We build slitting and rewinding machines, and the web has to be kept in line while it runs.
We need a web guiding linear actuator that shifts a rolling reel stand sideways whenever our edge controller asks for a correction.

1. Quantity: 600 a year.
2. Travel: 150 mm at 7.7 mm/s, in both directions.
3. Load: 1,800 N of running thrust, push and pull. It must also start and reverse a stand of up to 1,500 kg on level guides, with a rolling friction of 0.04. The guides carry the weight.
4. Supply: 220 V, 50 Hz, 80 W rating. Our cabinet switches one live line for each direction against a common neutral. It has a 1 A fuse, an emergency stop and room for small electrical parts, but no motor drive. One eight-core cable, 9.5 mm across and including earth, comes to the actuator.
5. Signals: both travel ends and the centre, each adjustable on the machine, at 24 V and 10 mA.
6. A jammed stand or a failed end signal must not break or overheat it.
7. With the power off it must stay where it stopped. No steady force acts on the stand.
8. Fixing: our plate has four M8 holes, 42 mm along the travel by 117 mm across. The stand's level face has four M8 holes, 20 by 86 mm. That face lies 36 mm above the plate, give or take 20 mm, and may be turned in plan or twisted about the travel by 10°.
9. Room when retracted, wiring loops included: 530 mm long, 150 mm wide, 135 mm above the plate. Mass: 8 kg at most.
10. Surroundings: dry hall, 5 to 40 °C, paper dust.
11. Service: lubrication without taking it apart, and replacement of one position sensor without renewing the others' wiring.

# The design

**What the stand asks of the screw**

Rolling the stand takes 1,500 × 9.81 × 0.04 = 589 N. The 1,800 N is therefore a running reserve, and the harder case is starting 1,500 kg at every correction.

A ball screw with a 4 mm lead, at an assumed 90% efficiency, needs 1,800 × 0.004 / (2π × 0.9) = 1.27 N m. With 0.2 N m allowed for drag, that is 1.47 N m. A trapezoidal screw of the same size would hold its place better, but at about 36% efficiency it needs 3.2 N m before drag.

**A motor that works from switched mains**

The cabinet offers two switched lines and no drive, which rules out a stepper motor. A 1,400 r/min induction motor would need a reducer of about 12:1 and would run on after each correction.

I choose a low-speed synchronous motor. Its rotor has 26 teeth, so it turns at 60 × 50 / 26 = 115 r/min. With a 4 mm lead that gives 7.7 mm/s without gears. It is rated at 1.8 N m, above the 1.47 needed.

This motor must pull into step at once. It can do so with 1.0 N m and 9,000 g cm² of load. The stand needs 589 × 0.004 / (2π × 0.9) + 0.2 = 0.62 N m, and its inertia at the shaft is 1,500 × (0.004 / 2π)² = 6,100 g cm². A 5 mm lead would raise that to 9,500 and the motor might not start.

The jaw coupling's spider is rated at 7.5 N m against the motor's 2.2 N m maximum. That maximum gives (2.2 − 0.2) × 2π × 0.9 / 0.004 = 2,830 N on a jammed stand, which becomes the strength case.

**Everything on one line**

Laying the motor beside the barrel would shorten the actuator. But a 94 mm motor flange and a 66 mm barrel add up to 160 mm, too much for either the width or the height. Motor, housing and barrel therefore stand in line.

**Thrust goes out beside its bearings**

The stand's face may be 20 mm high or low. Over the 287 mm from pivot to rod end that is 4°, so a rigid foot would bend the rod. A pivot behind the motor would allow the swing, but would add length and send the thrust through the motor's four M4 tie screws.

I put a trunnion on the housing, 57 mm ahead of the motor's mounting face. Two 12 × 32 × 10 angular contact bearings lie at 50 to 70 mm, so the thrust path is short. When the rod pushes, the bearings press on a steel retainer. Its four M4 screws at 1.2 N m clamp with about 4 × 1.2 / (0.2 × 0.004) = 6,000 N, against 2,830.

Each C45 pivot screw turns on a 13 mm journal in an oil-filled bronze bush with 6 mm of contact. The pressure is 900 / (13 × 6) = 12 MPa running and 18 MPa on a jam. The screw's 8.6 mm neck then bends to at most 1,415 × 5.2 / (π × 8.6³ / 32) = 118 MPa. The foot's cheeks are 51 mm wide and 10.5 mm thick at the root, so a jam bends them to 1,415 × 54 / (10.5 × 51² / 6) = 17 MPa.

**A hollow rod that keeps its line**

When retracted, the screw lies inside the rod, so the rod is 25 mm outside and 18 mm inside. The nut is bolted into an aluminium piston with two acetal wear rings. The rod's front runs in an oil-filled bronze bush behind a polyurethane wiper.

An acetal key in one barrel groove stops rotation. At 2.2 N m it carries about 84 N on 2.5 × 3.9 mm, or 8.6 MPa. The other grooves let air past the piston.

At full travel the rear ring is only 42 mm behind the bush, while the rod end is 210 mm ahead of it. A side force at the rod end is multiplied by five at the ring. The short barrel causes this, and the foot can't swivel in plan, so the stand's guides must run parallel to the actuator. How far out they may be stays open: it must be worked out from the play in bush and rings, and the buyer asked whether the guides keep to it.

**A joint without preload on aluminium**

The rod end is a bought spherical eye with a 10 mm bore. The aluminium clevis leaves 2 mm between the ball and each lug, so the eye can tilt 12° without touching them. A shoulder bolt clamps the ball between two steel sleeves. One sleeve is pressed into its lug and the other slides, so the lugs take no preload. On a jam the two lugs bend to 1,415 × 21 / (13 × 23² / 6) = 26 MPa.

**Signals and mains in one small box**

Three magnets in the piston work reed switches in the barrel's slots. Each switch slides to its trip point and is held by a set screw. Cams on an outside rail would also work, but they would add width and collect dust.

Each switch has its own plug on the terminal board. The harness is held by spiral wrap, a slit grommet and a cable tie, so one lead can be taken out alone once the tie is cut.

The capacitor and resistor go into the cabinet. The two direction lines can stand 220 × √2 = 311 V apart, so neutral lies between them on the strip. Earth separates mains from signals. A clip on the housing takes any pull on the supply cable, and each winding has a 120 °C protector, since a stall may not open the fuse.

**Making 600 a year**

- The foot is sand-cast in A356 with 1.2° of draft, then machined at the bores and seats.
- Housing, front cap and clevis are milled from 6061. This volume doesn't call for die-casting tools.
- The barrel is a 6063 extrusion, which gives the slots and grooves along its whole length. Its bore is honed.
- Rod, piston, pivots, bushes and the motor's tube are turned.
- The terminal box is moulded in V0 polycarbonate with 1° of draft, because it insulates mains parts.
- Stator, rotor set, ball screw, bearings, coupling, rod end and switches are bought.

**Assembly and service**

The rotor goes in unmagnetised and is magnetised in the closed motor. The thrust bearings and retainer go into the housing, then the screw with its nut and piston. A hexagon socket in the screw's tip holds it while the locknut is tightened, so the rod goes on afterwards. Barrel, cap and motor follow, then switches and wiring, and last the foot, rod end and clevis.

The nut's grease nipple runs in the lowest groove. At the front limit it stands over a port that the breather closes.

**Check against the brief**

1. Volume: met by the processes above; not costed.
2. Travel and speed: met, 150 mm with 3 mm more to each buffer, once the end switches are set to close at its ends, and 7.7 mm/s at 50 Hz.
3. Load: met by calculation. The 1,800 N is a running thrust; from rest there are only (1.0 − 0.2) × 2π × 0.9 / 0.004 = 1,130 N, against the stand's 589 N.
4. Supply: met, 220 V and a motor rated at 80 W, with a terminal for each of the eight cores.
5. Signals: adjustment met, and the switches are rated at 24 V and 100 mA against 10 mA; trip points to be tested.
6. Jam: the foot's 17 MPa, the clevis's 26 and the pivot necks' 118 stay below yield, about 80 for A356 as cast, 240 for 6061-T6 and 340 for C45. The pivot screws' tightening torque must still be set and its tension added. A failed end signal puts the same 2,830 N on a buffer. The buffers under that load, heating and repeated stalls are to be tested.
7. Holding: to be tested. There is no brake, only drag and the motor's detent.
8. Fixing: open until the buyer confirms that the stand's face ends within 50 mm of the rod end's centre, since the barrel hangs lower than that face. How far the guides may be out of parallel is open too. The rest is met. The pivot is 65 mm high and the clevis drops 29 mm, which gives 36. The trunnion swings 7° up and 25° down against 4° needed, and the eye tilts 12° against 10°.
9. Room: met without the supply cable, about 480 mm long with the motor leads, 135 mm wide and 121 mm high at 4° nose down. That cable's own loop isn't in the model yet and is to be tested. Mass: met on an estimate of 7.0 kg.
10. Surroundings: dust and running at 40 °C are to be tested. The wiper cleans the rod, but no gaiter covers it.
11. Service: sensor wiring met, though the front limit switch must slide out before the rear one. Greasing is to be tested, since a plate that continues under the barrel leaves only 28 mm below the breather when level and 16 mm at 4° nose down. If no angled nozzle fits there, the plate needs an opening under the port.

design.py (build123d, millimetres) builds the pieces and their assembly, and ends with product, the parts list, where each made piece names the folder of its shop programs. Its other words: bodies: what moves as one, the first standing still; joins: how the copies of a body hold; joints: a tree, each at 0 in the pose drawn; holds_by: the pair that keeps a setting, or hand, or load; stops: copies that meet at the end of a range; couples: gears, screws, belts and cables; cables: drawn only; order: each copy with the way it comes from, and how far; show: about six seconds of the product at work; stands: false if it is held, hung or bolted down; mounted: what a wall, door or bench holds; bends: pressed aside as the other moves; part_of: the larger machine; in_place: wound, tied or threaded where it sits; carries: the load of its use; yearly: how many are made in a year; spec: the ratings, loads, sizes and flows of such a product; turn: leaves its place by turning; drives: what moves each axis; tools: tool points with their payload; unit: two parts of one bought reducer or screw. Part 1 of 2:

FILE: design.py
"""Inline web guiding actuator: 90-frame synchronous motor, 16 x 4 ball screw, 150 mm stroke, on a trunnion foot."""
import math

from build123d import *

# A station (_AT) is measured along the screw from the motor's mounting face. Pieces on that line have it as Z, with Y up.

# Fits and threads
LEAD_IN, FORK_LEAD_IN, BUSH_EDGE = 0.5, 1, 0.3
SLIP, RUN, PRESS, SEAT = 0.04, 0.08, 0.05, 0.004  # spigots, sliding faces, pivot bushes, bearing journals k5
ROD_BUSH_PRESS, WIPER_PRESS, CLOSE_IN = 0.06, 0.15, 0.04  # a bush's bore closes in when it is pressed home
LUG_PRESS, DOWEL_PRESS, GLUE_GAP = 0.03, 0.02, 0.1
SQUEEZE = 0.1  # of a grommet's wall, by the hole and by the cable each
PITCH = {2.5: 0.45, 3: 0.5, 4: 0.7, 5: 0.8, 6: 1, 10: 1.5}
CLEAR = {2.5: 2.9, 3: 3.4, 4: 4.5, 6: 6.6}
SOCKET = {2.5: (4.5, 2), 3: (5.5, 2.5), 4: (7, 3), 5: (8.5, 4), 6: (10, 5), 10: (16, 8)}  # ISO 4762: head, key
SUNK_HEAD = 6.72  # ISO 10642 M3

# Axes
PIVOT_AT, PIVOT_H, TILT = 57, 65, 6
STROKE, OVERTRAVEL, LEAD, MOTOR_RPM = 150, 3, 4, 115
BALL_AT = 344

# Motor, 90 frame: four holes on a 75 square, pilot 70, shaft 9 x 27
MOTOR_D, SHELL_L = 90, 85
FLANGE, FLANGE_T, FLANGE_CORNER = 94, 10, 7.5
MOTOR_HOLES, MOTOR_HOLE_D = 75, 6
POCKET_RIM, POCKET_RIB, POCKET_DEPTH, POCKET_R = 2.5, 10, 4, 1.6
PILOT_D, PILOT_H, SHAFT_HOLE = 70, 2, 11
REAR_T, REAR_EDGE = 8, 1.5
SHIELD_SPIGOT, SHELL_BORE = 4, 84
SHIELD_RECESS = (40, 66, 6)  # inside, outside, depth
TIE_R, TIE_L, TIE_HEAD_D, TIE_HEAD_DEPTH = 38.5, 95, 7.5, 4.2  # the circle is drawn in to clear the shell's bore
LEAD_HOLE, LEAD_HOLE_D = (10, -24.5), 8
DOWEL_D, DOWEL_L, DOWEL_SUNK, DOWEL_DRILL = 3, 24, 6, (2.8, 7.5)  # one in each shield clocks it to the stator
PROTECTOR, PROTECTOR_R, PROTECTOR_ANGLES = (5.4, 13.5, 2.4), 31, (-135, 0)  # on a coil of each winding
MOTOR_BEARING, SEAT_RELIEF, WAVE_GAP = (10, 30, 9), 25, 1  # 6200
STATOR_D, YOKE_D, POLES, POLE_W, COIL_END, INSULATOR_T = 85, 73, 8, 8, 8, 1
ROTOR_D, ROTOR_TEETH, ROTOR_BORE, STACK_L, MAGNET_T, AIR_GAP = 50, 26, 12, 24, 4, 0.25
SHAFT_D, SHAFT_OUT, FLAT_DEPTH, FLAT_FROM, ROTOR_SPACER_BORE, ROTOR_SPACER_D = 9, 27, 0.8, 3, 10.2, 15
SHELL_AT = -FLANGE_T - SHELL_L
REAR_AT = SHELL_AT - REAR_T
ROOM_REAR, ROOM_FRONT = SHELL_AT + SHIELD_SPIGOT, -FLANGE_T - SHIELD_SPIGOT
CORE_L = 2 * STACK_L + MAGNET_T
ROTOR_SPACER_L = (ROOM_FRONT - ROOM_REAR - CORE_L) / 2
CORE_AT = ROOM_REAR + ROTOR_SPACER_L
SHAFT_AT = ROOM_REAR - MOTOR_BEARING[2]
ROTOR_SEAT = (CORE_AT + 0.5, CORE_AT + CORE_L - 0.5)

# Housing and thrust bearings
HOUSING, HOUSING_L, HOUSING_FLANGE, CORNER_R = 68, 72, 12, 5
CAVITY_D, REGISTER_DEPTH, SHOULDER_D = 50, 3, 27
THRUST_BEARING, THRUST_AT = (12, 32, 10), 50  # two 7201
THRUST_FACES = (25, 28)  # inside the wide and the narrow face of an outer ring
THRUST_END = THRUST_AT + 2 * THRUST_BEARING[2]
RETAINER_D, RETAINER_T, RETAINER_NOSE, RETAINER_HOLES, RETAINER_TAP = 49, 4, 1.5, 28, 10
RETAINER_AT = THRUST_AT - RETAINER_NOSE - RETAINER_T
CAVITY_END = RETAINER_AT + RETAINER_T + 0.4  # the retainer bears on the outer rings even when both are 0.12 narrow
SPACER_BORE, SPACER_D, SPACER_L, LOCKNUT_AF, LOCKNUT_L = 12.2, 18, 2, 19, 8
LOCKNUT_AT = THRUST_AT - SPACER_L - LOCKNUT_L
LOCK_SCREW_AT = 2.5
COUPLING_AT, COUPLING_D, COUPLING_L, HUB_L, CLAMP_R, SPIDER_LEG = 4, 30, 35, 11, 9.5, 6  # jaw coupling size 14
WINDOW, WINDOW_AT, WINDOW_OFF, WINDOW_R = (18, 17), 37.5, -5, 4.5  # for the clamp and lock screws, under the box
SPIGOT_H, BUFFER, BUFFER_SUNK = 2, (36, 46, 2), 1
BARREL_HOLES, BARREL_SCREW_AT, HEAD_ROOM = 48, 24, 11
PIVOT_THREAD, PIVOT_SUNK, PIVOT_TIP, PIVOT_TAP, PIVOT_DRILL = (10, 1), 2, 14, 15.5, 17  # depths in the housing
CLIP_SCREW, BOND_SCREW = (30, 8), (30, -8)  # station and height on the far side, for the supply's clip and a second earth
SUPPLY_D, CLIP_W, CLIP_T, CLIP_REACH = 9.5, 9.5, 1.2, 10.5

# Barrel and cap
BARREL, BARREL_L = 66, 205
SLOT_OFF, SLOT_MOUTH, SLOT_W, SLOT_LIP, SLOT_DEPTH = 14.5, 6.4, 8, 1.5, 5
FLUTE_OFF, FLUTE_W, FLUTE_DEPTH = 22, 3, 2.5
GROOVE_W, GROOVE_TO = 10.3, 28  # keyway and air ways
BORE, BARREL_TAP = 50, 15
CAP_AT = HOUSING_L + BARREL_L
CAP_T, CAP_HEAD_DEPTH, NOTCH_W, NOTCH_DEPTH, NOTCH_R = 8, 3.5, 8.5, 6, 1.6
CAP_BOSS_D, CAP_BOSS_TO, CAP_RECESS_D, CAP_RECESS_TO, CAP_LIP_D = 38, 18, 36, 3.5, 26
ROD_BUSH_D, ROD_BUSH_L, WIPER_D, WIPER_L, WIPER_LIP_TO = 29, 8, 32, 5, 7

# Ball screw and piston
SCREW_D, SCREW_SEAT_D, SCREW_END, TIP_D, TIP_L = 16, 10, 277, 10, 11
RACE_R, RACE_D = 8.1, 2.5  # the ball track
TIP_KEY, TIP_SOCKET = 5, 7  # a hexagon socket holds the screw while its locknut is tightened
SCREW_AT = COUPLING_AT + COUPLING_L - HUB_L
TIP_BUSH_D, TIP_BUSH_L = 17.7, 8
NUT_D, NUT_L, NUT_FLANGE_D, NUT_FLANGE_T, NUT_FLATS, NUT_HOLES_R, NUT_HEAD_DEPTH = 30, 45, 49, 10, 34, 19.5, 4.5  # SFNI 1604
NIPPLE_THREAD, NIPPLE_L, NIPPLE_HEAD, NIPPLE_SEAT = (6, 1), 6, (7, 3), 24  # DIN 3405 A; it runs in the lowest air way
NUT_AT = HOUSING_L + SPIGOT_H - BUFFER_SUNK + BUFFER[2] + OVERTRAVEL
PORT_AT = NUT_AT + NUT_FLANGE_T / 2 + STROKE  # under the nipple at the front limit
PORT_THREAD, BREATHER_L, BREATHER_HEAD = (10, 1), 5, (13, 4)
PISTON_AT = NUT_AT + NUT_FLANGE_T
PISTON_L = CAP_AT - SPIGOT_H + BUFFER_SUNK - BUFFER[2] - OVERTRAVEL - STROKE - PISTON_AT
PISTON_D, NOSE_D, NOSE_TO, NUT_ROOM = 49.2, 34, 39, 35.5
NUT_TAP, NUT_DRILL = 8, 10.5
RING_GROOVES, RING_W, RING_ROOT, RING_GAP, RING_PLAY = (2, 26), 5, 47, 2, 0.1
# Two magnets face the lower slot, one for each limit, with like poles toward each other; the third faces the centre switch and lies
# as the rear one does. A switch closes at 5 mT, within 2 of the stroke's end, and has 9 mT at the buffer; the centre switch has 7.5.
PISTON_MAGNET, MAGNET_FLOOR, MAGNET_POCKET_R = (10, 6, 5), 17.8, 1.8  # across, along the screw, high
MAGNET_SEATS = [(25, 7), (25, 17.5), (-25, 10)]  # degrees below the near side, distance from the piston's rear face
MAGNET_POCKET = (PISTON_MAGNET[0] + 2 * MAGNET_POCKET_R, PISTON_MAGNET[1] + 2 * GLUE_GAP, MAGNET_POCKET_R)
KEY, KEY_R, KEY_AT, KEY_FLOOR, KEY_HEAD = (10, 9, 5.5), 2.5, 20, 22, (5, 2.8)

# Rod, rod end and clevis
ROD_D, ROD_END_AT, ROD_EDGE = 25, 315, 0.3
ROD_BORE, ROD_THREAD, ROD_TAP, ROD_CORE_L = 18, (22, 1), 26, 28  # both ends alike
STUB_THREAD_TO, STUB_L = 24, 27.5  # on piston and plug, from the shoulder
PLUG_HEAD, PLUG_FLATS, PLUG_ROOM = 6, 22, 11
PLUG_D = ROD_D - 0.4
ROD_AT = PISTON_AT + NOSE_TO
ROD_L = ROD_END_AT - PLUG_HEAD - ROD_AT
EYE_D, EYE_W, EYE_BORE, BALL_D, BALL_W, SHANK_L, SHANK_THREAD, SHANK_THREAD_L = 26, 10.5, 10, 19.05, 14, 48, (10, 1.25), 28  # ISO 12240-4 series K, size 10
BALL_SPACER_D, BALL_SPACER_OUT, BALL_SPACER_COLLAR = 13, 2, (16, 1.5)
BOLT_SHOULDER, BOLT_THREAD, BOLT_THREAD_L, BOLT_HEAD, BOLT_KEY = (9.98, 45), (8, 1.25), 13, (16, 7), 5  # ISO 7379
CLEVIS_WASHER = (8.4, 16, 1.6)  # ISO 7089
CLEVIS_GAP = BALL_W + 2 * BALL_SPACER_OUT
LUG_W, LUG_T, LUG_TOP, LUG_EDGE, CLEVIS_DROP = 23, 13, 8.5, 1.5, 29
LUG_ROOT_R = 3
BALL_SPACER_L = BALL_SPACER_OUT + LUG_T
CLAMP_BUSH_L = BALL_SPACER_L + 0.5
CLEVIS_BASE, CLEVIS_R, CLEVIS_HOLES = (38, 104, 8), 3, (20, 86)  # four M8 go in past the bolt and its nut

# Foot
BASE, BASE_R, FOOT_HOLES, BOLT_HOLE_D = (62, 135, 11), 3, (42, 117), 9
CHEEK_IN, CHEEK_OUT, CHEEK_ROOT_W, CHEEK_TOP_W, CHEEK_TOP = 35, 44, 51, 29, 82
CAST_DRAFT, CAST_R, CAST_EDGE = 1.2, 3, 1.5
PIVOT_HEAD, PIVOT_RECESS_D = (15, 3), 20
PIVOT_D, PIVOT_L = 13, 7  # an oil-filled bush bears 12 MPa at the rated thrust and 18 at the peak
PIVOT_KEY, PIVOT_SOCKET, PIVOT_CHIP_ROOM = 6, 4, 5.5
PIVOT_RECESS_AT = HOUSING / 2 + PIVOT_L - 0.4
BUSH_D, BUSH_L, BUSH_FLANGE = 16, 5.5, (20, 0.8)

# Switches
SWITCH_L, SWITCH_W, SWITCH_H, SWITCH_SCREW = 32, 6, 6.2, 13
SWITCH_LABEL, SWITCH_LABEL_OFF = (21, 4.5), -2.5
SWITCH_RIBS, SWITCH_LIFT = 7.6, 0.3
SWITCHES = [(90.5, -1, -1), (173, 1, 1), (260, -1, 1)]  # station, lower or upper slot, lead to the front or rear

# Terminal box, about the middle of its underside: X along the screw, Z up
BOX, BOX_AT, BOX_WALL, BOX_R, BOX_FILLET, BOX_DRAFT, BOX_PLAY = (34, 60, 17), 34, 1.5, 2.5, 0.5, 1, 0.2
BOX_SCREWS, BOSS_D = [(2, -BARREL_HOLES / 2), (2, BARREL_HOLES / 2)], 6  # under the wiring label's flaps
RIM_GAP = 0.3  # the screws clamp bosses and board, not the rim
EARTH_STUD, EARTH_PAD = (10.5, BARREL_HOLES / 2), (4.6, -2)
TAG_T, TOOTHED_T = 0.8, 0.5
EARTH_CORNER = (EARTH_STUD[0] - 4.5, EARTH_STUD[1] - 5.5)
ENTRY, ENTRY_D, HARNESS_D = (-7, 9), 9.5, 7.5  # along, up
ENTRY_MOUTH = ENTRY_D + 2 * ENTRY[1] * math.tan(math.radians(BOX_DRAFT))
BOARD, BOARD_Z = (30, 55.4, 1.6), 4.6
BOARD_TOP = BOARD_Z + BOARD[2]
STRIP_WAYS, STRIP_PITCH, STRIP_AT, HEADER = 8, 5.08, (9, -3), (9.2, 40.6, 7.25)
HEADER_MOUTH = BOX[0] / 2 - STRIP_AT[0]
STRIP_SCREW = (HEADER_MOUTH + 5.2, 6)  # along, up
MOTOR_SOCKET_AT, SWITCH_SOCKETS_AT = (-4.5, 17.5), [(x, -8) for x in (-11.5, -4.5, 2.5)]
XH, PH = (2.5, 19.9, 2.3, 9.2, 6.1), (2, 5.9, 1.35, 6.25, 4.8)  # JST, seven and two ways: pitch, width, behind and before the pins, height
XH_POSTS, PH_POSTS = (-3, -1, 1, 3), (-0.5, 0.5)  # in pitches from the middle
PLUG_OUT, PLUG_GRIP = 1.5, 0.02
STRIP_PINS = {n + 1: (STRIP_AT[0], STRIP_AT[1] + (n - (STRIP_WAYS - 1) / 2) * STRIP_PITCH) for n in range(STRIP_WAYS)}
MOTOR_PINS = {k + 4: (MOTOR_SOCKET_AT[0] + k * XH[0], MOTOR_SOCKET_AT[1]) for k in XH_POSTS}
SWITCH_PINS = [[(x + k * PH[0], y) for k in PH_POSTS] for x, y in SWITCH_SOCKETS_AT]
PIN_HOLES = {"strip": 1.2, "motor": 0.95, "switch": 0.75, "earth": 1.5, "screw": 3.2}
NAMEPLATE, NAMEPLATE_R, MOTOR_LABEL, FILM = (42, 30, 0.5), 1.5, (34, 30), 0.2
RIVET_HOLES, RIVET_HEAD = (36, 25), (3.5, 1.2)  # ISO 8746
RIVET_D, RIVET_L, RIVET_RIDGES, RIVET_CLEAR = 2, 4, 2.08, 2.3
ROUND_LABEL_D, ROUND_LABEL_AT = 8, -58.5

# Harness: its middle line as (station, across, up), from inside the box to mid-barrel
HARNESS = [(BOX_AT + ENTRY[0], -23.5, HOUSING / 2 + ENTRY[1]), (BOX_AT + ENTRY[0], -31, HOUSING / 2 + ENTRY[1]), (25, -39, 41), (20, -48, 32),
           (12, -53, 10), (-2, -54, -11), (-18, -55, -27), (-19, -56, -39), (-9, -58, -47), (11, -59, -49), (43, -57, -42), (71, -52, -36),
           (104, -46, -31), (135, -43, -32), (154, -41, -26)]
BRANCH = 0.35  # the share of that line after which the motor leads leave it
SLEEVE_WALL, SWITCH_LEAD_D, MOTOR_LEAD_D, MOTOR_BUNDLE_D = 0.3, 1.3, 1.6, 3.9
GROMMET_LIP, MOTOR_WALL, ENTRY_WALL = 1, REAR_T + SHIELD_SPIGOT - SHIELD_RECESS[2], BOX_WALL + BOX_PLAY

ON_BASE = (Align.CENTER, Align.CENTER, Align.MIN)


def square(pitch, across=None):
    """The four corners of a hole pattern."""
    return [(a * pitch / 2, b * (across or pitch) / 2) for a, b in ((1, 1), (-1, 1), (-1, -1), (1, -1))]


def circle_of(radius, angles):
    return [(radius * math.cos(math.radians(a)), radius * math.sin(math.radians(a))) for a in angles]


TIE_HOLES = circle_of(TIE_R, range(45, 360, 90))
NUT_HOLES = circle_of(NUT_HOLES_R, (60, 120, 240, 300))
DOWEL_HOLE = (0, TIE_R)
MAGNET_PLACES = [Rot(0, 0, angle) * Plane((-MAGNET_FLOOR, 0, z), (0, 1, 0), (-1, 0, 0)).location for angle, z in MAGNET_SEATS]


def disc(d, z0, z1, mode=Mode.ADD):
    """A round feature along Z on the piece being built."""
    with Locations((0, 0, (z0 + z1) / 2)):
        Cylinder(d / 2, abs(z1 - z0), mode=mode)


def bore(d, z0, z1):
    disc(d, z0, z1, Mode.SUBTRACT)


def hexagon(flats, z0, z1, mode=Mode.ADD):
    """A hexagonal feature along Z on the piece being built."""
    with BuildSketch(Plane.XY.offset(z0)) as s:
        RegularPolygon(flats / 2, 6, major_radius=False)
    extrude(s.sketch, z1 - z0, mode=mode)


def block(x, y, z, mode=Mode.ADD):
    """A square feature between the two values given for each axis."""
    with Locations(tuple((a + b) / 2 for a, b in (x, y, z))):
        Box(*(abs(b - a) for a, b in (x, y, z)), mode=mode)


def rims(piece, *places):
    """The round edges about Z at each (diameter, z)."""
    return [e for e in piece.edges().filter_by(GeomType.CIRCLE) for d, z in places
            if abs(2 * e.radius - d) < 1e-3 and (e.arc_center - Vector(0, 0, z)).length < 1e-3]


def relief(thread):
    """Diameter and width of the groove that ends an outside thread."""
    return thread[0] - 1.4 * thread[1], 2 * thread[1]


def open_fork(gap, top):
    """Chamfers the mouth of a fork whose prongs stand on each side of the XZ plane."""
    with Locations(*[Location((0, side * gap / 2, top), (45, 0, 0)) for side in (1, -1)]):
        Box(2 * gap, FORK_LEAD_IN * math.sqrt(2), FORK_LEAD_IN * math.sqrt(2), mode=Mode.SUBTRACT)


def ring(inside, outside, length):
    with BuildPart() as p:
        disc(outside, 0, length)
        bore(inside, 0, length)
    return p.part


# Foot
def foot_casting(under=0, inside=0):
    """The foot's cast body, with stock under the base and on the cheeks' inner faces."""
    lean = (CHEEK_TOP - BASE[2]) * math.tan(math.radians(CAST_DRAFT))
    spread = 2 * under * math.tan(math.radians(CAST_DRAFT))
    with BuildPart() as cheek:
        with BuildSketch(Plane.XZ):
            Polygon((-CHEEK_ROOT_W / 2, BASE[2]), (CHEEK_ROOT_W / 2, BASE[2]), (CHEEK_TOP_W / 2, CHEEK_TOP), (-CHEEK_TOP_W / 2, CHEEK_TOP), align=None)
            fillet(vertices().group_by(Axis.Y)[-1], CAST_R)
        extrude(amount=-BASE[1] / 2)
        with BuildSketch(Plane.YZ):
            Polygon((CHEEK_IN - inside - (lean if inside else 0), BASE[2]), (CHEEK_OUT + lean, BASE[2]),
                    (CHEEK_OUT, CHEEK_TOP), (CHEEK_IN - inside, CHEEK_TOP), align=None)
        extrude(amount=BASE[0], both=True, mode=Mode.INTERSECT)
        fillet(cheek.faces().sort_by(Axis.Y)[-1].edges().sort_by(Axis.Z)[1:], CAST_EDGE)
    with BuildPart() as p:
        with BuildSketch(Plane.XY.offset(-under)):
            RectangleRounded(BASE[0] + spread, BASE[1] + spread, BASE_R)
        extrude(amount=BASE[2] + under, taper=CAST_DRAFT)
        fillet(p.edges().group_by(Axis.Z)[-1], CAST_EDGE)
        with PolarLocations(0, 2):
            add(cheek.part)
        deck = max((f for f in p.faces() if abs(f.center().Z - BASE[2]) < 1e-3), key=lambda f: f.area)
        fillet([e for root in deck.inner_wires() for e in root.edges()], CAST_R)
    return p.part


def make_foot():
    with BuildPart() as p:
        add(foot_casting())
        open_fork(2 * CHEEK_IN, CHEEK_TOP)
        with Locations(*square(*FOOT_HOLES)):
            bore(BOLT_HOLE_D, 0, BASE[2])
        with Locations(Location((0, 0, PIVOT_H), (90, 0, 0)), Location((0, 0, PIVOT_H), (-90, 0, 0))):
            bore(BUSH_D, 0, BASE[1] / 2)
            bore(PIVOT_RECESS_D, PIVOT_RECESS_AT, BASE[1] / 2)
    return p.part


def make_pivot_bush():
    with BuildPart() as p:
        disc(BUSH_FLANGE[0], -BUSH_FLANGE[1], 0)
        disc(BUSH_D + PRESS, 0, BUSH_L)
        bore(PIVOT_D + CLOSE_IN, -BUSH_FLANGE[1], BUSH_L)
        chamfer(rims(p, (BUSH_D + PRESS, BUSH_L)), LEAD_IN)
        chamfer(rims(p, (PIVOT_D + CLOSE_IN, BUSH_L)), BUSH_EDGE)
    return p.part


def make_pivot_screw():
    """Its shoulder is sunk into the housing, so that the thread bears no shear."""
    (neck, width), top = relief(PIVOT_THREAD), PIVOT_L + PIVOT_HEAD[1]
    with BuildPart() as p:
        disc(PIVOT_HEAD[0], PIVOT_L, top)
        disc(PIVOT_D - SLIP, -PIVOT_SUNK, PIVOT_L)
        disc(neck, -PIVOT_TIP, 0)
        disc(PIVOT_THREAD[0], -PIVOT_TIP, -PIVOT_SUNK - width)
        chamfer(rims(p, (PIVOT_THREAD[0], -PIVOT_TIP), (PIVOT_HEAD[0], top)), LEAD_IN)
        with BuildSketch(Plane.XY.offset(top)):
            RegularPolygon(PIVOT_KEY / 2, 6, major_radius=False)
        extrude(amount=-PIVOT_SOCKET, mode=Mode.SUBTRACT)
        bore(PIVOT_KEY + 0.1, top - PIVOT_CHIP_ROOM, top)
    return p.part


# Housing
def flange_outline():
    with BuildSketch() as s:
        Rectangle(FLANGE, FLANGE)
        chamfer(s.vertices(), FLANGE_CORNER)
    return s.sketch


def make_housing():
    nose = HOUSING_L + SPIGOT_H
    with BuildPart() as p:
        extrude(flange_outline(), HOUSING_FLANGE)
        with BuildSketch():
            RectangleRounded(HOUSING, HOUSING, CORNER_R)
        extrude(amount=HOUSING_L)
        disc(BORE - SLIP, HOUSING_L, nose)
        bore(PILOT_D, 0, REGISTER_DEPTH)
        bore(CAVITY_D, 0, CAVITY_END)
        bore(THRUST_BEARING[1], 0, THRUST_END)
        bore(SHOULDER_D, 0, nose)
        bore(BUFFER[1], nose - BUFFER_SUNK, nose)
        chamfer(rims(p, (PILOT_D, 0), (THRUST_BEARING[1], CAVITY_END), (BORE - SLIP, nose)), LEAD_IN)
        with Locations(*square(MOTOR_HOLES)):
            bore(5, 0, HOUSING_FLANGE)
        with Locations(*square(BARREL_HOLES)):
            bore(CLEAR[6], 0, HOUSING_L)
            bore(HEAD_ROOM, 0, BARREL_SCREW_AT)
        with Locations(*square(RETAINER_HOLES)):
            bore(4, CAVITY_END, nose)
            bore(CLEAR[4], CAVITY_END + RETAINER_TAP, nose)
        with Locations(Location((0, 0, PIVOT_AT), (0, 90, 0)), Location((0, 0, PIVOT_AT), (0, -90, 0))):
            bore(PIVOT_D, HOUSING / 2 - PIVOT_SUNK, HOUSING / 2)
            bore(PIVOT_THREAD[0], HOUSING / 2 - PIVOT_TAP, HOUSING / 2)
            bore(PIVOT_THREAD[0] - PIVOT_THREAD[1], HOUSING / 2 - PIVOT_DRILL, HOUSING / 2)
        with Locations(*[Location((0, height, station), (0, 90, 0)) for station, height in (CLIP_SCREW, BOND_SCREW)]):
            bore(4, 0, HOUSING / 2)
        with BuildSketch(Plane.XZ.offset(-HOUSING / 2)), Locations((WINDOW_OFF, WINDOW_AT)):
            RectangleRounded(*WINDOW, WINDOW_R)
        extrude(amount=HOUSING / 2, mode=Mode.SUBTRACT)
        with BuildSketch(Plane.XZ.offset(-HOUSING / 2)):
            with Locations(*[(y, BOX_AT + x) for x, y in BOX_SCREWS]):
                Circle(3 / 2)
            with Locations((EARTH_STUD[1], BOX_AT + EARTH_STUD[0])):
                Circle(4 / 2)
        extrude(amount=(HOUSING - BARREL_HOLES) / 2, mode=Mode.SUBTRACT)
    return p.part


def make_retainer():
    with BuildPart() as p:
        disc(RETAINER_D, 0, RETAINER_T)
        disc(THRUST_BEARING[1] - 2 * RUN, RETAINER_T, RETAINER_T + RETAINER_NOSE)
        bore(THRUST_FACES[0], 0, RETAINER_T + RETAINER_NOSE)
        with Locations(*square(RETAINER_HOLES)):
            bore(CLEAR[4], 0, RETAINER_T)
    return p.part


def bearing_ring(size, outer):
    # Balls, cage and seals are drawn as part of the outer ring
    inside, outside, width = size
    with BuildPart() as p:
        disc(outside if outer else inside + 6.4, 0, width)
        bore(inside + 7 if outer else inside, 0, width)
        chamfer(rims(p, *[(outside if outer else inside, z) for z in (0, width)]), 0.3)
    return p.part


def make_thrust_inner_ring():
    return bearing_ring(THRUST_BEARING, False)


def make_thrust_outer_ring():
    """Its wide face, which takes the thrust, lies at z = 0."""
    width = THRUST_BEARING[2]
    with BuildPart() as p:
        add(bearing_ring(THRUST_BEARING, True))
        bore(THRUST_FACES[0], 0, 0.5)
        bore(THRUST_FACES[1], width - 0.5, width)
    return p.part


def make_bearing_spacer():
    return ring(SPACER_BORE, SPACER_D, SPACER_L)


def make_locknut():
    # The brass pad under its set screw is left out
    with BuildPart() as p:
        add(hex_nut(12, LOCKNUT_AF, LOCKNUT_L))
        with Locations(Location((0, 0, LOCK_SCREW_AT), (-90, 0, 0))):
            bore(3, 0, LOCKNUT_AF)
    return p.part


def make_buffer():
    return ring(BUFFER[0], BUFFER[1] - 0.2, BUFFER[2])


def coupling_hub(shaft):
    """A slit clamp hub with two jaws; its bore has a flat."""
    with BuildPart() as p:
        disc(COUPLING_D, 0, HUB_L)
        with BuildSketch(Plane.XY.offset(HUB_L)):
            with PolarLocations(0, 2), Locations((SPIDER_LEG / 2, SPIDER_LEG / 2)):
                Rectangle(COUPLING_D, COUPLING_D, align=Align.MIN)
            Circle(COUPLING_D / 2, mode=Mode.INTERSECT)
            Circle(8, mode=Mode.SUBTRACT)
        extrude(amount=COUPLING_L - 2 * HUB_L - 1.5)
        with BuildSketch():
            Circle(shaft / 2)
            with Locations((FLAT_DEPTH - shaft, 0)):
                Rectangle(shaft, shaft, mode=Mode.SUBTRACT)
            Rectangle(COUPLING_D, 1, align=(Align.MIN, Align.CENTER))
        extrude(amount=HUB_L, mode=Mode.SUBTRACT)
        with Locations(Location((CLAMP_R, 0, HUB_L / 2), (-90, 0, 0))):
            bore(3, -COUPLING_D / 2, 0)
            bore(CLEAR[3], 0, 4)
            bore(6, 4, COUPLING_D / 2)
    return p.part


def make_motor_hub():
    return coupling_hub(SHAFT_D)


def make_screw_hub():
    return coupling_hub(SCREW_SEAT_D)


def make_spider():
    with BuildPart() as p:
        with BuildSketch():
            Rectangle(COUPLING_D - 2, SPIDER_LEG)
            Rectangle(SPIDER_LEG, COUPLING_D - 2)
            Circle(7.5)
            Circle(5.25, mode=Mode.SUBTRACT)
        extrude(amount=COUPLING_L - 2 * HUB_L)
    return p.part


# Motor
def flange_pockets():
    """Eight pockets between the flange's rim, the shell and the ribs under the screws."""
    with BuildSketch() as s:
        Rectangle(FLANGE - 2 * POCKET_RIM, FLANGE - 2 * POCKET_RIM)
        Circle(MOTOR_D / 2 + 0.5, mode=Mode.SUBTRACT)
        for angle in (45, -45):
            Rectangle(2 * FLANGE, POCKET_RIB, rotation=angle, mode=Mode.SUBTRACT)
    with BuildSketch() as pockets:
        one = s.faces()[0]
        one = one.fillet_2d(POCKET_R, one.vertices())
        with PolarLocations(0, 4):
            add(one)
        mirror(about=Plane.YZ)
    return pockets.sketch


def dowel_hole():
    """Reamed as deep as the dowel goes."""
    bore(DOWEL_D - DOWEL_PRESS, 0, DOWEL_SUNK)
    bore(DOWEL_DRILL[0], 0, DOWEL_DRILL[1])


def make_front_shield():
    seat_end = ROOM_FRONT + MOTOR_BEARING[2]
    with BuildPart() as p:
        extrude(flange_outline(), -FLANGE_T)
        disc(PILOT_D - SLIP, 0, PILOT_H)
        disc(SHELL_BORE - RUN, ROOM_FRONT, -FLANGE_T)
        with BuildSketch(Plane.XY.offset(ROOM_FRONT)):
            Circle(SHIELD_RECESS[1] / 2)
            Circle(SHIELD_RECESS[0] / 2, mode=Mode.SUBTRACT)
        extrude(amount=SHIELD_RECESS[2], mode=Mode.SUBTRACT)
        bore(MOTOR_BEARING[1], ROOM_FRONT, seat_end)
        bore(SEAT_RELIEF, seat_end, seat_end + 1)
        bore(SHAFT_HOLE, seat_end, PILOT_H)
        chamfer(rims(p, (PILOT_D - SLIP, PILOT_H), (SHELL_BORE - RUN, ROOM_FRONT), (MOTOR_BEARING[1], ROOM_FRONT)), LEAD_IN)
        extrude(Plane.XY.offset(-FLANGE_T) * flange_pockets(), POCKET_DEPTH, dir=(0, 0, 1), mode=Mode.SUBTRACT)
        with Locations(*square(MOTOR_HOLES)):
            bore(MOTOR_HOLE_D, -FLANGE_T, 0)
        with Locations(*TIE_HOLES):
            bore(4, ROOM_FRONT, 0)
        with Locations((*DOWEL_HOLE, ROOM_FRONT)):
            dowel_hole()
    return p.part


def make_motor_shell():
    with BuildPart() as p:
        disc(MOTOR_D, 0, SHELL_L)
        bore(SHELL_BORE, 0, SHELL_L)
        bore(STATOR_D, 0, CORE_AT + CORE_L - SHELL_AT)
        chamfer(rims(p, (STATOR_D, 0), (SHELL_BORE, SHELL_L)), LEAD_IN)
    return p.part


def make_rear_shield():
    inner = REAR_T + SHIELD_SPIGOT
    with BuildPart() as p:
        disc(MOTOR_D, 0, REAR_T)
        fillet(rims(p, (MOTOR_D, 0)), REAR_EDGE)
        disc(STATOR_D - RUN, REAR_T, inner)
        with BuildSketch(Plane.XY.offset(inner)):
            Circle(SHIELD_RECESS[1] / 2)
            Circle(SHIELD_RECESS[0] / 2, mode=Mode.SUBTRACT)
        extrude(amount=-SHIELD_RECESS[2], mode=Mode.SUBTRACT)
        bore(MOTOR_BEARING[1], inner - MOTOR_BEARING[2] - WAVE_GAP, inner)
        chamfer(rims(p, (STATOR_D - RUN, inner), (MOTOR_BEARING[1], inner)), LEAD_IN)
        with Locations(*TIE_HOLES):
            bore(CLEAR[4], 0, inner)
            bore(TIE_HEAD_D, 0, TIE_HEAD_DEPTH)
        with Locations(LEAD_HOLE):
            bore(LEAD_HOLE_D, 0, inner)
        with Locations(Location((*DOWEL_HOLE, inner), (180, 0, 0))):
            dowel_hole()
        with Locations(*square(*RIVET_HOLES)):
            bore(RIVET_D, 0, RIVET_L)
    return p.part


def make_shield_dowel():
    with BuildPart() as p:
        disc(DOWEL_D, 0, DOWEL_L)
        chamfer(p.edges().filter_by(GeomType.CIRCLE), 0.3)
    return p.part


def make_motor_shaft():
    journal = MOTOR_BEARING[0] + SEAT
    with BuildPart() as p:
        disc(journal, SHAFT_AT, 0)
        disc(ROTOR_BORE - SLIP, *ROTOR_SEAT)
        disc(SHAFT_D, 0, SHAFT_OUT)
        chamfer(rims(p, (journal, SHAFT_AT), (SHAFT_D, SHAFT_OUT), *[(ROTOR_BORE - SLIP, z) for z in ROTOR_SEAT]), LEAD_IN)
        chamfer(rims(p, (journal, 0)), 0.3)
        block((-SHAFT_D, FLAT_DEPTH - SHAFT_D / 2), (-SHAFT_D, SHAFT_D), (FLAT_FROM, SHAFT_OUT), Mode.SUBTRACT)
    return p.part


def make_rotor_spacer():
    return ring(ROTOR_SPACER_BORE, ROTOR_SPACER_D, ROTOR_SPACER_L)


def make_rotor_stack():
    with BuildPart() as p:
        with BuildSketch():
            Circle(ROTOR_D / 2)
            with PolarLocations(ROTOR_D / 2, ROTOR_TEETH):
                Rectangle(5, 3.5, mode=Mode.SUBTRACT)
            Circle(ROTOR_BORE / 2, mode=Mode.SUBTRACT)
        extrude(amount=STACK_L)
    return p.part


def make_rotor_magnet():
    return ring(ROTOR_BORE, ROTOR_D - 6, MAGNET_T)


def lamination(outside):
    """Yoke and eight poles, notched for the tie screws and the dowels."""
    with BuildSketch() as s:
        Circle(outside / 2)
        Circle(YOKE_D / 2, mode=Mode.SUBTRACT)
        with PolarLocations(ROTOR_D / 2 + 2, POLES):
            Rectangle((YOKE_D - ROTOR_D) / 2, POLE_W, align=(Align.MIN, Align.CENTER))
        with PolarLocations(TIE_R + 3, 4, 45):
            SlotCenterToCenter(6, CLEAR[4], mode=Mode.SUBTRACT)
        with Locations(DOWEL_HOLE), Locations((0, 3)):
            SlotCenterToCenter(6, DOWEL_D + RUN, 90, mode=Mode.SUBTRACT)
    return s.sketch


def make_stator_stack():
    with BuildSketch() as shoes:
        Circle(ROTOR_D / 2 + 3)
        Circle(ROTOR_D / 2 + AIR_GAP, mode=Mode.SUBTRACT)
        with PolarLocations(ROTOR_D / 2, POLES, 180 / POLES):
            Rectangle(8, 5, mode=Mode.SUBTRACT)
        for side in (1, -1):
            with PolarLocations(ROTOR_D / 2, POLES, side * 180 / ROTOR_TEETH):
                Rectangle(3, 3.5, mode=Mode.SUBTRACT)
    with BuildPart() as p:
        extrude(lamination(STATOR_D - SLIP), CORE_L)
        extrude(shoes.sketch, CORE_L)
    return p.part


def make_end_insulator():
    with BuildPart() as p:
        extrude(lamination(SHELL_BORE - 2), INSULATOR_T)
    return p.part


def make_stator_coil():
    with BuildPart() as p:
        with BuildSketch(Plane.YZ.offset(ROTOR_D / 2 + 3)), Locations((0, CORE_L / 2)):
            RectangleRounded(POLE_W + 14, CORE_L + 2 * COIL_END, COIL_END)
            Rectangle(POLE_W + 0.6, CORE_L + 2 * INSULATOR_T, mode=Mode.SUBTRACT)
        extrude(amount=6.5)
    return p.part


def make_thermal_protector():
    """Laced to a coil's end, between its winding and the white lead."""
    with BuildPart() as p:
        Box(*PROTECTOR, align=ON_BASE)
        fillet(p.edges().filter_by(Axis.Y), 0.8)
    return p.part


def make_motor_inner_ring():
    return bearing_ring(MOTOR_BEARING, False)


def make_motor_outer_ring():
    return bearing_ring(MOTOR_BEARING, True)


def make_wave_washer():
    # It stands 2.5 high when free and is drawn nearly as fitted
    strip, free, half_wave = 0.3, WAVE_GAP + 0.2, 6.75
    crests = [(k * half_wave, (free - strip) * (k % 2 == 0)) for k in range(-3, 4)]
    with BuildPart() as p:
        with BuildSketch(Plane.XZ):
            with BuildLine():
                lower = Spline(*crests, tangents=[(1, 0)] * len(crests))
                upper = Spline(*[(x, z + strip) for x, z in crests], tangents=[(1, 0)] * len(crests))
                Line(lower @ 0, upper @ 0)
                Line(lower @ 1, upper @ 1)
            make_face()
        extrude(amount=MOTOR_BEARING[1], both=True)
        disc(MOTOR_BEARING[1] - 1, -1, 2, Mode.INTERSECT)
        bore(SEAT_RELIEF - 1, -1, 2)
    return p.part


def grommet(cable, hole, wall):
    """Drawn free: larger than its hole and tighter than its cable."""
    give = SQUEEZE * (hole - cable)
    with BuildPart() as p:
        disc(hole + give, 0, wall)
        disc(hole + 2 * GROMMET_LIP, -GROMMET_LIP, 0)
        disc(hole + 2 * GROMMET_LIP, wall, wall + GROMMET_LIP)
        bore(cable - give, -GROMMET_LIP, wall + GROMMET_LIP)
        chamfer(rims(p, *[(hole + 2 * GROMMET_LIP, z) for z in (-GROMMET_LIP, wall + GROMMET_LIP)]), LEAD_IN)
    return p.part


def cable_tie(bundle):
    """Pulled tight behind a grommet, where its head takes the pull on the leads."""
    tight = bundle - 0.2
    with BuildPart() as p:
        disc(tight + 2, 1, 3.5)
        block((-tight / 2 - 4, -tight / 2 - 0.5), (-2, 2), (0, 4.5))
        bore(tight, 1, 3.5)
    return p.part


def make_motor_grommet():
    return grommet(MOTOR_BUNDLE_D, LEAD_HOLE_D, MOTOR_WALL)


def make_lead_tie():
    return cable_tie(MOTOR_BUNDLE_D)


def make_nameplate():
    with BuildPart() as p:
        with BuildSketch():
            RectangleRounded(*NAMEPLATE[:2], NAMEPLATE_R)
            with Locations(*square(*RIVET_HOLES)):
                Circle(RIVET_CLEAR / 2, mode=Mode.SUBTRACT)
        extrude(amount=NAMEPLATE[2])
    return p.part


def make_nameplate_rivet():
    # Its three ridges are drawn as a round shank
    head, height = RIVET_HEAD
    with BuildPart() as p:
        with BuildSketch(Plane.XZ):
            with BuildLine():
                Polyline((0, height), (0, 0), (head / 2, 0))
                TangentArc((0, height), (head / 2, 0), tangent=(1, 0))
            make_face()
        revolve(axis=Axis.Z)
        disc(RIVET_RIDGES, -RIVET_L, 0)
        chamfer(rims(p, (RIVET_RIDGES, -RIVET_L)), 0.3)
    return p.part


def make_motor_label():
    with BuildPart() as p:
        disc(MOTOR_D + 2 * FILM, 0, MOTOR_LABEL[1])
        bore(MOTOR_D, 0, MOTOR_LABEL[1])
        Box(MOTOR_LABEL[0], MOTOR_D, MOTOR_LABEL[1], align=(Align.CENTER, Align.MIN, Align.MIN), mode=Mode.INTERSECT)
    return p.part


def make_round_label():
    with BuildPart() as p:
        disc(MOTOR_D + 2 * FILM, -ROUND_LABEL_D, ROUND_LABEL_D)
        bore(MOTOR_D, -ROUND_LABEL_D, ROUND_LABEL_D)
        with Locations(Rot(-90, 0, 0)):
            disc(ROUND_LABEL_D, 0, MOTOR_D, Mode.INTERSECT)
    return p.part


# Barrel and cap
def barrel_section(inside=BORE, port=6):
    with BuildSketch() as s:
        RectangleRounded(BARREL, BARREL, CORNER_R)
        with PolarLocations(BARREL / 2, 4):
            with Locations((0, SLOT_OFF), (0, -SLOT_OFF)):
                Rectangle(2 * SLOT_LIP + 1, SLOT_MOUTH, mode=Mode.SUBTRACT)
                with Locations((-(SLOT_LIP + SLOT_DEPTH) / 2, 0)):
                    RectangleRounded(SLOT_DEPTH - SLOT_LIP, SLOT_W, 0.4, mode=Mode.SUBTRACT)
            with Locations((0, FLUTE_OFF), (0, -FLUTE_OFF)):
                RectangleRounded(2 * FLUTE_DEPTH, FLUTE_W, 0.8, mode=Mode.SUBTRACT)
        Circle(inside / 2, mode=Mode.SUBTRACT)
        for angle in (0, 90):
            RectangleRounded(2 * GROOVE_TO, GROOVE_W, 0.4, rotation=angle, mode=Mode.SUBTRACT)
        with Locations(*square(BARREL_HOLES)):
            Circle(port / 2, mode=Mode.SUBTRACT)
    return s.sketch


def make_barrel():
    with BuildPart() as p:
        extrude(barrel_section(port=6 - PITCH[6]), BARREL_L)
        with Locations(Location(), Location((0, 0, BARREL_L), (180, 0, 0))):
            Cone(BORE / 2 + LEAD_IN, BORE / 2 - LEAD_IN, 2 * LEAD_IN, align=ON_BASE, mode=Mode.SUBTRACT)
            with Locations(*square(BARREL_HOLES)):
                bore(6, 0, BARREL_TAP)
        with Locations(Location((0, 0, PORT_AT - HOUSING_L), (90, 0, 0))):
            bore(PORT_THREAD[0], 0, BARREL / 2)
    return p.part


def make_breather():
    """The barrel breathes through its porous top; unscrewed, it opens the way to the nut's grease nipple."""
    flats, height = BREATHER_HEAD
    with BuildPart() as p:
        hexagon(flats, 0, height)
        disc(PORT_THREAD[0], -BREATHER_L, 0)
        chamfer(rims(p, (PORT_THREAD[0], -BREATHER_L)), LEAD_IN)
        bore(6, -BREATHER_L, height - 2)
        bore(10, height - 0.5, height)
    return p.part


def cap_outline():
    """Notched on both sides, so that switches slide into the barrel's slots."""
    with BuildSketch() as s:
        RectangleRounded(BARREL, BARREL, CORNER_R)
        with Locations(*square(BARREL, 2 * SLOT_OFF)):
            RectangleRounded(2 * NOTCH_DEPTH, NOTCH_W, NOTCH_R, mode=Mode.SUBTRACT)
    return s.sketch


def make_front_cap():
    with BuildPart() as p:
        extrude(cap_outline(), CAP_T)
        disc(BORE - SLIP, -SPIGOT_H, 0)
        disc(CAP_BOSS_D, CAP_T, CAP_BOSS_TO)
        bore(BUFFER[1], -SPIGOT_H, BUFFER_SUNK - SPIGOT_H)
        bore(CAP_RECESS_D, -SPIGOT_H, CAP_RECESS_TO)
        bore(ROD_BUSH_D, 0, CAP_RECESS_TO + ROD_BUSH_L)
        bore(CAP_LIP_D, 0, CAP_BOSS_TO)
        bore(WIPER_D, CAP_BOSS_TO - WIPER_L, CAP_BOSS_TO)
        chamfer(rims(p, (BORE - SLIP, -SPIGOT_H), (ROD_BUSH_D, CAP_RECESS_TO), (WIPER_D, CAP_BOSS_TO), (CAP_BOSS_D, CAP_BOSS_TO)), LEAD_IN)
        with Locations(*square(BARREL_HOLES)):
            bore(CLEAR[6], 0, CAP_T)
            bore(HEAD_ROOM, CAP_T - CAP_HEAD_DEPTH, CAP_T)
    return p.part


def make_rod_bush():
    with BuildPart() as p:
        disc(ROD_BUSH_D + ROD_BUSH_PRESS, 0, ROD_BUSH_L)
        bore(ROD_D + CLOSE_IN, 0, ROD_BUSH_L)
        chamfer(rims(p, (ROD_BUSH_D + ROD_BUSH_PRESS, ROD_BUSH_L), (ROD_D + CLOSE_IN, 0)), LEAD_IN)
    return p.part


def make_wiper():
    lip, heel, back = ROD_D / 2 - 0.25, ROD_D / 2 + 0.5, (WIPER_D + WIPER_PRESS) / 2
    with BuildPart() as p:
        with BuildSketch(Plane.XZ):
            Polygon((heel, 0), (back, 0), (back, WIPER_L), (heel + 1, WIPER_L), (lip + 0.8, WIPER_LIP_TO), (lip, WIPER_LIP_TO), (heel, WIPER_L / 2), align=None)
        revolve(axis=Axis.Z)
    return p.part


# Screw, piston and rod
def make_ball_screw():
    clip = SCREW_END + TIP_BUSH_L
    with BuildPart() as turn:
        with BuildLine():
            Helix(LEAD, LEAD, RACE_R)
        with BuildSketch(Plane.XZ), Locations((RACE_R, 0)):
            Circle(RACE_D / 2)
        sweep(is_frenet=True)
    with BuildPart() as p:
        disc(SCREW_SEAT_D, SCREW_AT, LOCKNUT_AT)
        disc(THRUST_BEARING[0], LOCKNUT_AT - 0.5, THRUST_END)
        disc(SCREW_D, THRUST_END, SCREW_END)
        for z in range(THRUST_END, SCREW_END, LEAD):
            add(Pos(0, 0, z + LEAD / 2) * Rot(0, 0, 90) * turn.part, mode=Mode.SUBTRACT)
        disc(TIP_D - RUN, SCREW_END, SCREW_END + TIP_L)
        chamfer(rims(p, (SCREW_SEAT_D, SCREW_AT), (THRUST_BEARING[0], LOCKNUT_AT - 0.5), (TIP_D - RUN, SCREW_END + TIP_L)), LEAD_IN)
        bore(TIP_D, clip, clip + 1.05)
        disc(8, clip, clip + 1.05)  # groove for DIN 6799 size 8
        hexagon(TIP_KEY, SCREW_END + TIP_L - TIP_SOCKET, SCREW_END + TIP_L, Mode.SUBTRACT)
        block((SCREW_SEAT_D / 2 - FLAT_DEPTH, SCREW_D), (-SCREW_D, SCREW_D), (SCREW_AT, SCREW_AT + HUB_L), Mode.SUBTRACT)
    return p.part


def make_ball_nut():
    with BuildPart() as p:
        with BuildSketch():
            Circle(NUT_FLANGE_D / 2)
            Rectangle(NUT_FLATS, NUT_FLANGE_D + 1, mode=Mode.INTERSECT)
        extrude(amount=NUT_FLANGE_T)
        disc(NUT_D - SLIP, 0, NUT_L)
        bore(SCREW_D + RUN, 0, NUT_L)
        chamfer(rims(p, (NUT_D - SLIP, NUT_L)), LEAD_IN)
        with Locations(*NUT_HOLES):
            bore(CLEAR[4], 0, NUT_FLANGE_T)
            bore(8, 0, NUT_HEAD_DEPTH)
        with Locations(Location((0, 0, NUT_FLANGE_T / 2), (90, 0, 0))):
            bore(2, 0, NIPPLE_SEAT)
            bore(NIPPLE_THREAD[0], NIPPLE_SEAT - NIPPLE_L - 2, NIPPLE_SEAT)
            bore(NUT_FLANGE_T - 1, NIPPLE_SEAT, NUT_FLANGE_D)
    return p.part


def make_grease_nipple():
    # Its ball and spring are left out
    flats, height = NIPPLE_HEAD
    with BuildPart() as p:
        hexagon(flats, 0, height)
        disc(NIPPLE_THREAD[0], -NIPPLE_L, 0)
        chamfer(rims(p, (NIPPLE_THREAD[0], -NIPPLE_L)), LEAD_IN)
        with Locations((0, 0, height)):
            CounterSinkHole(1, 2.8, counter_sink_angle=120)
    return p.part


def rod_stub():
    """Screws into the rod. Its plain end covers the tap's run-out, so that the tip bush slides across the joint."""
    neck, width = relief(ROD_THREAD)
    with BuildPart() as p:
        disc(neck, 0, STUB_L)
        disc(ROD_THREAD[0], width, STUB_THREAD_TO)
        bore(ROD_BORE, STUB_L - PLUG_ROOM, STUB_L)
        chamfer(rims(p, (ROD_THREAD[0], STUB_THREAD_TO), (ROD_BORE, STUB_L)), LEAD_IN)
    return p.part


def make_piston():
    with BuildPart() as p:
        disc(PISTON_D, 0, PISTON_L)
        disc(NOSE_D, PISTON_L, NOSE_TO)
        add(Pos(0, 0, NOSE_TO) * rod_stub())
        for z in RING_GROOVES:
            bore(BORE, z, z + RING_W)
            disc(RING_ROOT, z, z + RING_W)
        bore(NUT_D, 0, NUT_ROOM)
        bore(ROD_BORE, 0, NOSE_TO + STUB_L)
        chamfer(rims(p, (NUT_D, 0), (PISTON_D, 0), (PISTON_D, PISTON_L), (NOSE_D, NOSE_TO)), LEAD_IN)
        with Locations(*NUT_HOLES):
            bore(4, 0, NUT_TAP)
            bore(4 - PITCH[4], 0, NUT_DRILL)
        with BuildSketch(Plane.XZ.offset(-KEY_FLOOR)), Locations((0, KEY_AT)):
            RectangleRounded(*KEY[:2], KEY_R)
        extrude(amount=-KEY[2], mode=Mode.SUBTRACT)
        with Locations(Location((0, 0, KEY_AT), (-90, 0, 0))):
            bore(2.5, 0, KEY_FLOOR)
        with BuildSketch(*MAGNET_PLACES):
            RectangleRounded(*MAGNET_POCKET)
        extrude(amount=BORE / 2 - MAGNET_FLOOR, mode=Mode.SUBTRACT)
    return p.part


def make_wear_ring():
    with BuildPart() as p:
        disc(BORE - RING_PLAY, 0, RING_W - RING_PLAY)
        bore(RING_ROOT, 0, RING_W)
        with BuildSketch():
            Rectangle(BORE, RING_GAP, align=(Align.MIN, Align.CENTER))
        extrude(amount=RING_W, mode=Mode.SUBTRACT)
    return p.part


def make_piston_magnet():
    with BuildPart() as p:
        Box(*PISTON_MAGNET, align=ON_BASE)
        chamfer(p.edges(), 0.3)
    return p.part


def make_guide_key():
    with BuildPart() as p:
        with BuildSketch():
            RectangleRounded(KEY[0] - RUN, KEY[1] - RUN, KEY_R)
        extrude(amount=KEY[2])
        bore(CLEAR[2.5], 0, KEY[2])
        bore(KEY_HEAD[0], KEY[2] - KEY_HEAD[1], KEY[2])
    return p.part


def make_tip_bush():
    with BuildPart() as p:
        disc(TIP_BUSH_D, 0, TIP_BUSH_L)
        bore(TIP_D, 0, TIP_BUSH_L)
        chamfer(rims(p, (TIP_BUSH_D, 0), (TIP_BUSH_D, TIP_BUSH_L), (TIP_D, 0)), LEAD_IN)
    return p.part


def make_tip_clip():
    with BuildPart() as p:
        with BuildSketch():
            Circle(8)
            Circle(4, mode=Mode.SUBTRACT)
            Rectangle(8, 7, align=(Align.MIN, Align.CENTER), mode=Mode.SUBTRACT)
        extrude(amount=1)
    return p.part


def make_rod():
    with BuildPart() as p:
        disc(ROD_D - RUN, 0, ROD_L)
        bore(ROD_BORE, 0, ROD_L)
        with Locations(Location(), Location((0, 0, ROD_L), (180, 0, 0))):
            bore(ROD_THREAD[0] - ROD_THREAD[1], 0, ROD_CORE_L)
            bore(ROD_THREAD[0], 0, ROD_TAP)
        chamfer(rims(p, (ROD_D - RUN, 0), (ROD_D - RUN, ROD_L)), ROD_EDGE)
    return p.part

def make_rod_plug():
    with BuildPart() as p:
        disc(PLUG_D, 0, PLUG_HEAD)
        add(Rot(180, 0, 0) * rod_stub())
        bore(SHANK_THREAD[0], -STUB_L, PLUG_HEAD)
        chamfer(rims(p, (PLUG_D, PLUG_HEAD)), LEAD_IN)
        with PolarLocations(0, 2):
            block((-ROD_D, ROD_D), (PLUG_FLATS / 2, ROD_D), (0, PLUG_HEAD), Mode.SUBTRACT)
    return p.part


def make_rod_end():
    with BuildPart() as p:
        Cylinder(EYE_D / 2, EYE_W, rotation=(0, 90, 0))
        chamfer(p.edges().filter_by(GeomType.CIRCLE), 1)
        disc(SHANK_THREAD[0] - 1, SHANK_THREAD_L - SHANK_L, 0)
        disc(SHANK_THREAD[0], -SHANK_L, SHANK_THREAD_L - SHANK_L)
        chamfer(rims(p, (SHANK_THREAD[0], -SHANK_L)), 1)
        Sphere((BALL_D + RUN) / 2, rotation=(0, 90, 0), mode=Mode.SUBTRACT)
    return p.part


def make_rod_end_ball():
    with BuildPart() as p:
        Sphere(BALL_D / 2)
        disc(EYE_D, -BALL_W / 2, BALL_W / 2, Mode.INTERSECT)
        bore(EYE_BORE, -BALL_W, BALL_W)
    return p.part


def make_ball_spacer():
    """Pressed through the far lug up to its collar; it locates the ball and carries the bolt's shoulder."""
    collar, end = BALL_SPACER_COLLAR[0], BALL_SPACER_L + BALL_SPACER_COLLAR[1]
    with BuildPart() as p:
        disc(BALL_SPACER_D + LUG_PRESS, 0, BALL_SPACER_L)
        disc(collar, BALL_SPACER_L, end)
        bore(EYE_BORE, 0, end)
        chamfer(rims(p, (BALL_SPACER_D + LUG_PRESS, 0)), BUSH_EDGE)
    return p.part


def make_clamp_bush():
    """Slides in the near lug. Bolt and nut clamp it, the ball and the spacer, all of steel, and neither lug takes their preload."""
    with BuildPart() as p:
        disc(BALL_SPACER_D - SLIP, 0, CLAMP_BUSH_L)
        bore(EYE_BORE, 0, CLAMP_BUSH_L)
        chamfer(rims(p, (BALL_SPACER_D - SLIP, 0)), BUSH_EDGE)
    return p.part


def make_clevis():
    with BuildPart() as p:
        with BuildSketch(Plane.XY.offset(-CLEVIS_DROP)):
            RectangleRounded(*CLEVIS_BASE[:2], CLEVIS_R)
        extrude(amount=CLEVIS_BASE[2])
        with BuildSketch(Plane.XY.offset(-CLEVIS_DROP)), GridLocations(0, CLEVIS_GAP + LUG_T, 1, 2):
            Rectangle(LUG_W, LUG_T)
        extrude(amount=CLEVIS_DROP + LUG_TOP)
        deck = p.faces().filter_by(Plane.XY).sort_by(Axis.Z)[1]
        fillet([e for root in deck.inner_wires() for e in root.edges()], LUG_ROOT_R)
        chamfer(p.edges().group_by(Axis.Z)[-1].filter_by(Axis.Y), LUG_EDGE)
        open_fork(CLEVIS_GAP, LUG_TOP)
        with Locations(Rot(90, 0, 0)):
            bore(BALL_SPACER_D, -CLEVIS_BASE[1] / 2, CLEVIS_BASE[1] / 2)
        with Locations(*square(*CLEVIS_HOLES)):
            bore(BOLT_HOLE_D, -CLEVIS_DROP, 0)
    return p.part


# Switches and terminal box
def make_switch():
    """Its set screw bears on the slot's floor and lifts the ribs against the lips; the lead leaves at -X."""
    with BuildPart() as p:
        Box(SWITCH_L, SWITCH_RIBS, SLOT_DEPTH - SLOT_LIP - SWITCH_LIFT, align=ON_BASE)
        chamfer(p.edges().filter_by(Axis.X), 0.25)
        Box(SWITCH_L, SWITCH_W, SWITCH_H, align=ON_BASE)
        chamfer(p.edges().group_by(Axis.Z)[-1], 0.4)
        with Locations((SWITCH_SCREW, 0)):
            bore(3, 0, SWITCH_H)
    return p.part


def make_switch_label():
    with BuildPart() as p:
        Box(*SWITCH_LABEL, FILM, align=ON_BASE)
    return p.part


def box_body(wall=0):
    """The cover's outside, or the room inside a wall."""
    with BuildPart() as p:
        with BuildSketch(Plane.XY.offset(RIM_GAP)):
            RectangleRounded(BOX[0] - 2 * wall, BOX[1] - 2 * wall, BOX_R - wall * 0.75)
        extrude(amount=BOX[2] - RIM_GAP - wall, taper=BOX_DRAFT)
        fillet(p.edges().group_by(Axis.Z)[-1], BOX_FILLET if wall else 1.2)
    return p.part


def make_box_cover():
    roof = BOX[2] - BOX_WALL / 2
    with BuildPart() as p:
        add(box_body())
        add(box_body(BOX_WALL), mode=Mode.SUBTRACT)
        with BuildSketch(Plane.XY.offset(BOARD_TOP)), Locations(*BOX_SCREWS):
            Circle(BOSS_D / 2)
        extrude(amount=roof - BOARD_TOP, taper=-BOX_DRAFT)
        ceiling = p.faces().filter_by(Plane.XY).sort_by(Axis.Z)[-2]
        fillet([e for root in ceiling.inner_wires() for e in root.edges()], BOX_FILLET)
        with BuildSketch(Plane.XY.offset(BOARD_TOP)), Locations(*BOX_SCREWS):
            Circle(CLEAR[3] / 2 + 0.15)
        extrude(amount=roof - BOARD_TOP, taper=BOX_DRAFT, mode=Mode.SUBTRACT)
        with Locations(*[(x, y, BOX[2]) for x, y in BOX_SCREWS]):
            CounterSinkHole(CLEAR[3] / 2, SUNK_HEAD / 2, counter_sink_angle=90)
        with BuildSketch(Plane.YZ.offset(BOX[0] / 2)):
            with Locations((STRIP_AT[1], 0)):
                Trapezoid(HEADER[1] + 1, BOARD_TOP + HEADER[2] + BOX_PLAY, 90 - BOX_DRAFT, align=(Align.CENTER, Align.MIN))
            fillet(vertices().group_by(Axis.Y)[-1], BOX_FILLET)
        extrude(amount=-2 * BOX_WALL, mode=Mode.SUBTRACT)
        with BuildSketch(Plane.XZ.offset(BOX[1] / 2)):
            with Locations(ENTRY):
                Circle(ENTRY_D / 2)
            with Locations((ENTRY[0], 0)):
                Trapezoid(ENTRY_MOUTH, ENTRY[1], 90 - BOX_DRAFT, align=(Align.CENTER, Align.MIN))
        extrude(amount=-1.5 * BOX_WALL, mode=Mode.SUBTRACT)
    return p.part


def make_box_base():
    """An insulating floor, with two tongues that close the cover's notches."""
    x, y = BOX[0] / 2, BOX[1] / 2
    inset = BOX_WALL + BOX_PLAY
    with BuildPart() as p:
        with BuildSketch():
            RectangleRounded(2 * (x - inset), 2 * (y - inset), 1.5)
            with Locations(EARTH_CORNER):
                RectangleRounded(x, x, 1, align=Align.MIN, mode=Mode.SUBTRACT)
        extrude(amount=BOX_WALL)
        with BuildSketch(), Locations(*BOX_SCREWS):
            Circle(BOSS_D / 2)
        extrude(amount=BOARD_Z, taper=BOX_DRAFT)
        with BuildSketch():
            with Locations((x - 1, STRIP_AT[1])):
                Rectangle(2, HEADER[1] + 1 - 2 * BOX_PLAY)
            with Locations((ENTRY[0], BOX_PLAY + BOX_WALL / 2 - y)):
                Rectangle(ENTRY_MOUTH - 2 * BOX_PLAY, BOX_WALL)
        extrude(amount=BOARD_TOP - BOX_PLAY, taper=BOX_DRAFT)
        block((ENTRY[0] - 4, ENTRY[0] + 4), (1 - y, 3 - y), (0, BOX_WALL))
        with BuildSketch(Plane.XZ.offset(y)), Locations(ENTRY):
            Circle(ENTRY_D / 2)
        extrude(amount=-2, mode=Mode.SUBTRACT)
        with Locations(*BOX_SCREWS):
            bore(CLEAR[3], 0, BOARD_Z)
    return p.part


def board_outline():
    with BuildSketch() as s:
        Rectangle(*BOARD[:2])
        with Locations(EARTH_CORNER):
            Rectangle(*BOARD[:2], align=Align.MIN, mode=Mode.SUBTRACT)
        with Locations((ENTRY[0] + 5, 5 - BOARD[1] / 2)):
            Rectangle(*BOARD[:2], align=Align.MAX, mode=Mode.SUBTRACT)
        fillet(s.vertices(), 1)
    return s.sketch


def make_terminal_board():
    with BuildPart() as p:
        extrude(board_outline(), BOARD[2])
        for kind, places in (("strip", STRIP_PINS.values()), ("motor", MOTOR_PINS.values()), ("switch", sum(SWITCH_PINS, [])),
                             ("earth", [EARTH_PAD]), ("screw", BOX_SCREWS)):
            with Locations(*places):
                bore(PIN_HOLES[kind], 0, BOARD[2])
    return p.part


def make_terminal_header():
    depth, width, height = HEADER
    with BuildPart() as p:
        block((HEADER_MOUTH - depth, HEADER_MOUTH), (-width / 2, width / 2), (0, height))
        block((1.5, HEADER_MOUTH), (0.8 - width / 2, width / 2 - 0.8), (0.8, height - 0.8), Mode.SUBTRACT)
        with GridLocations(0, STRIP_PITCH, 1, STRIP_WAYS):
            disc(1, -3.2, 0)
    return p.part
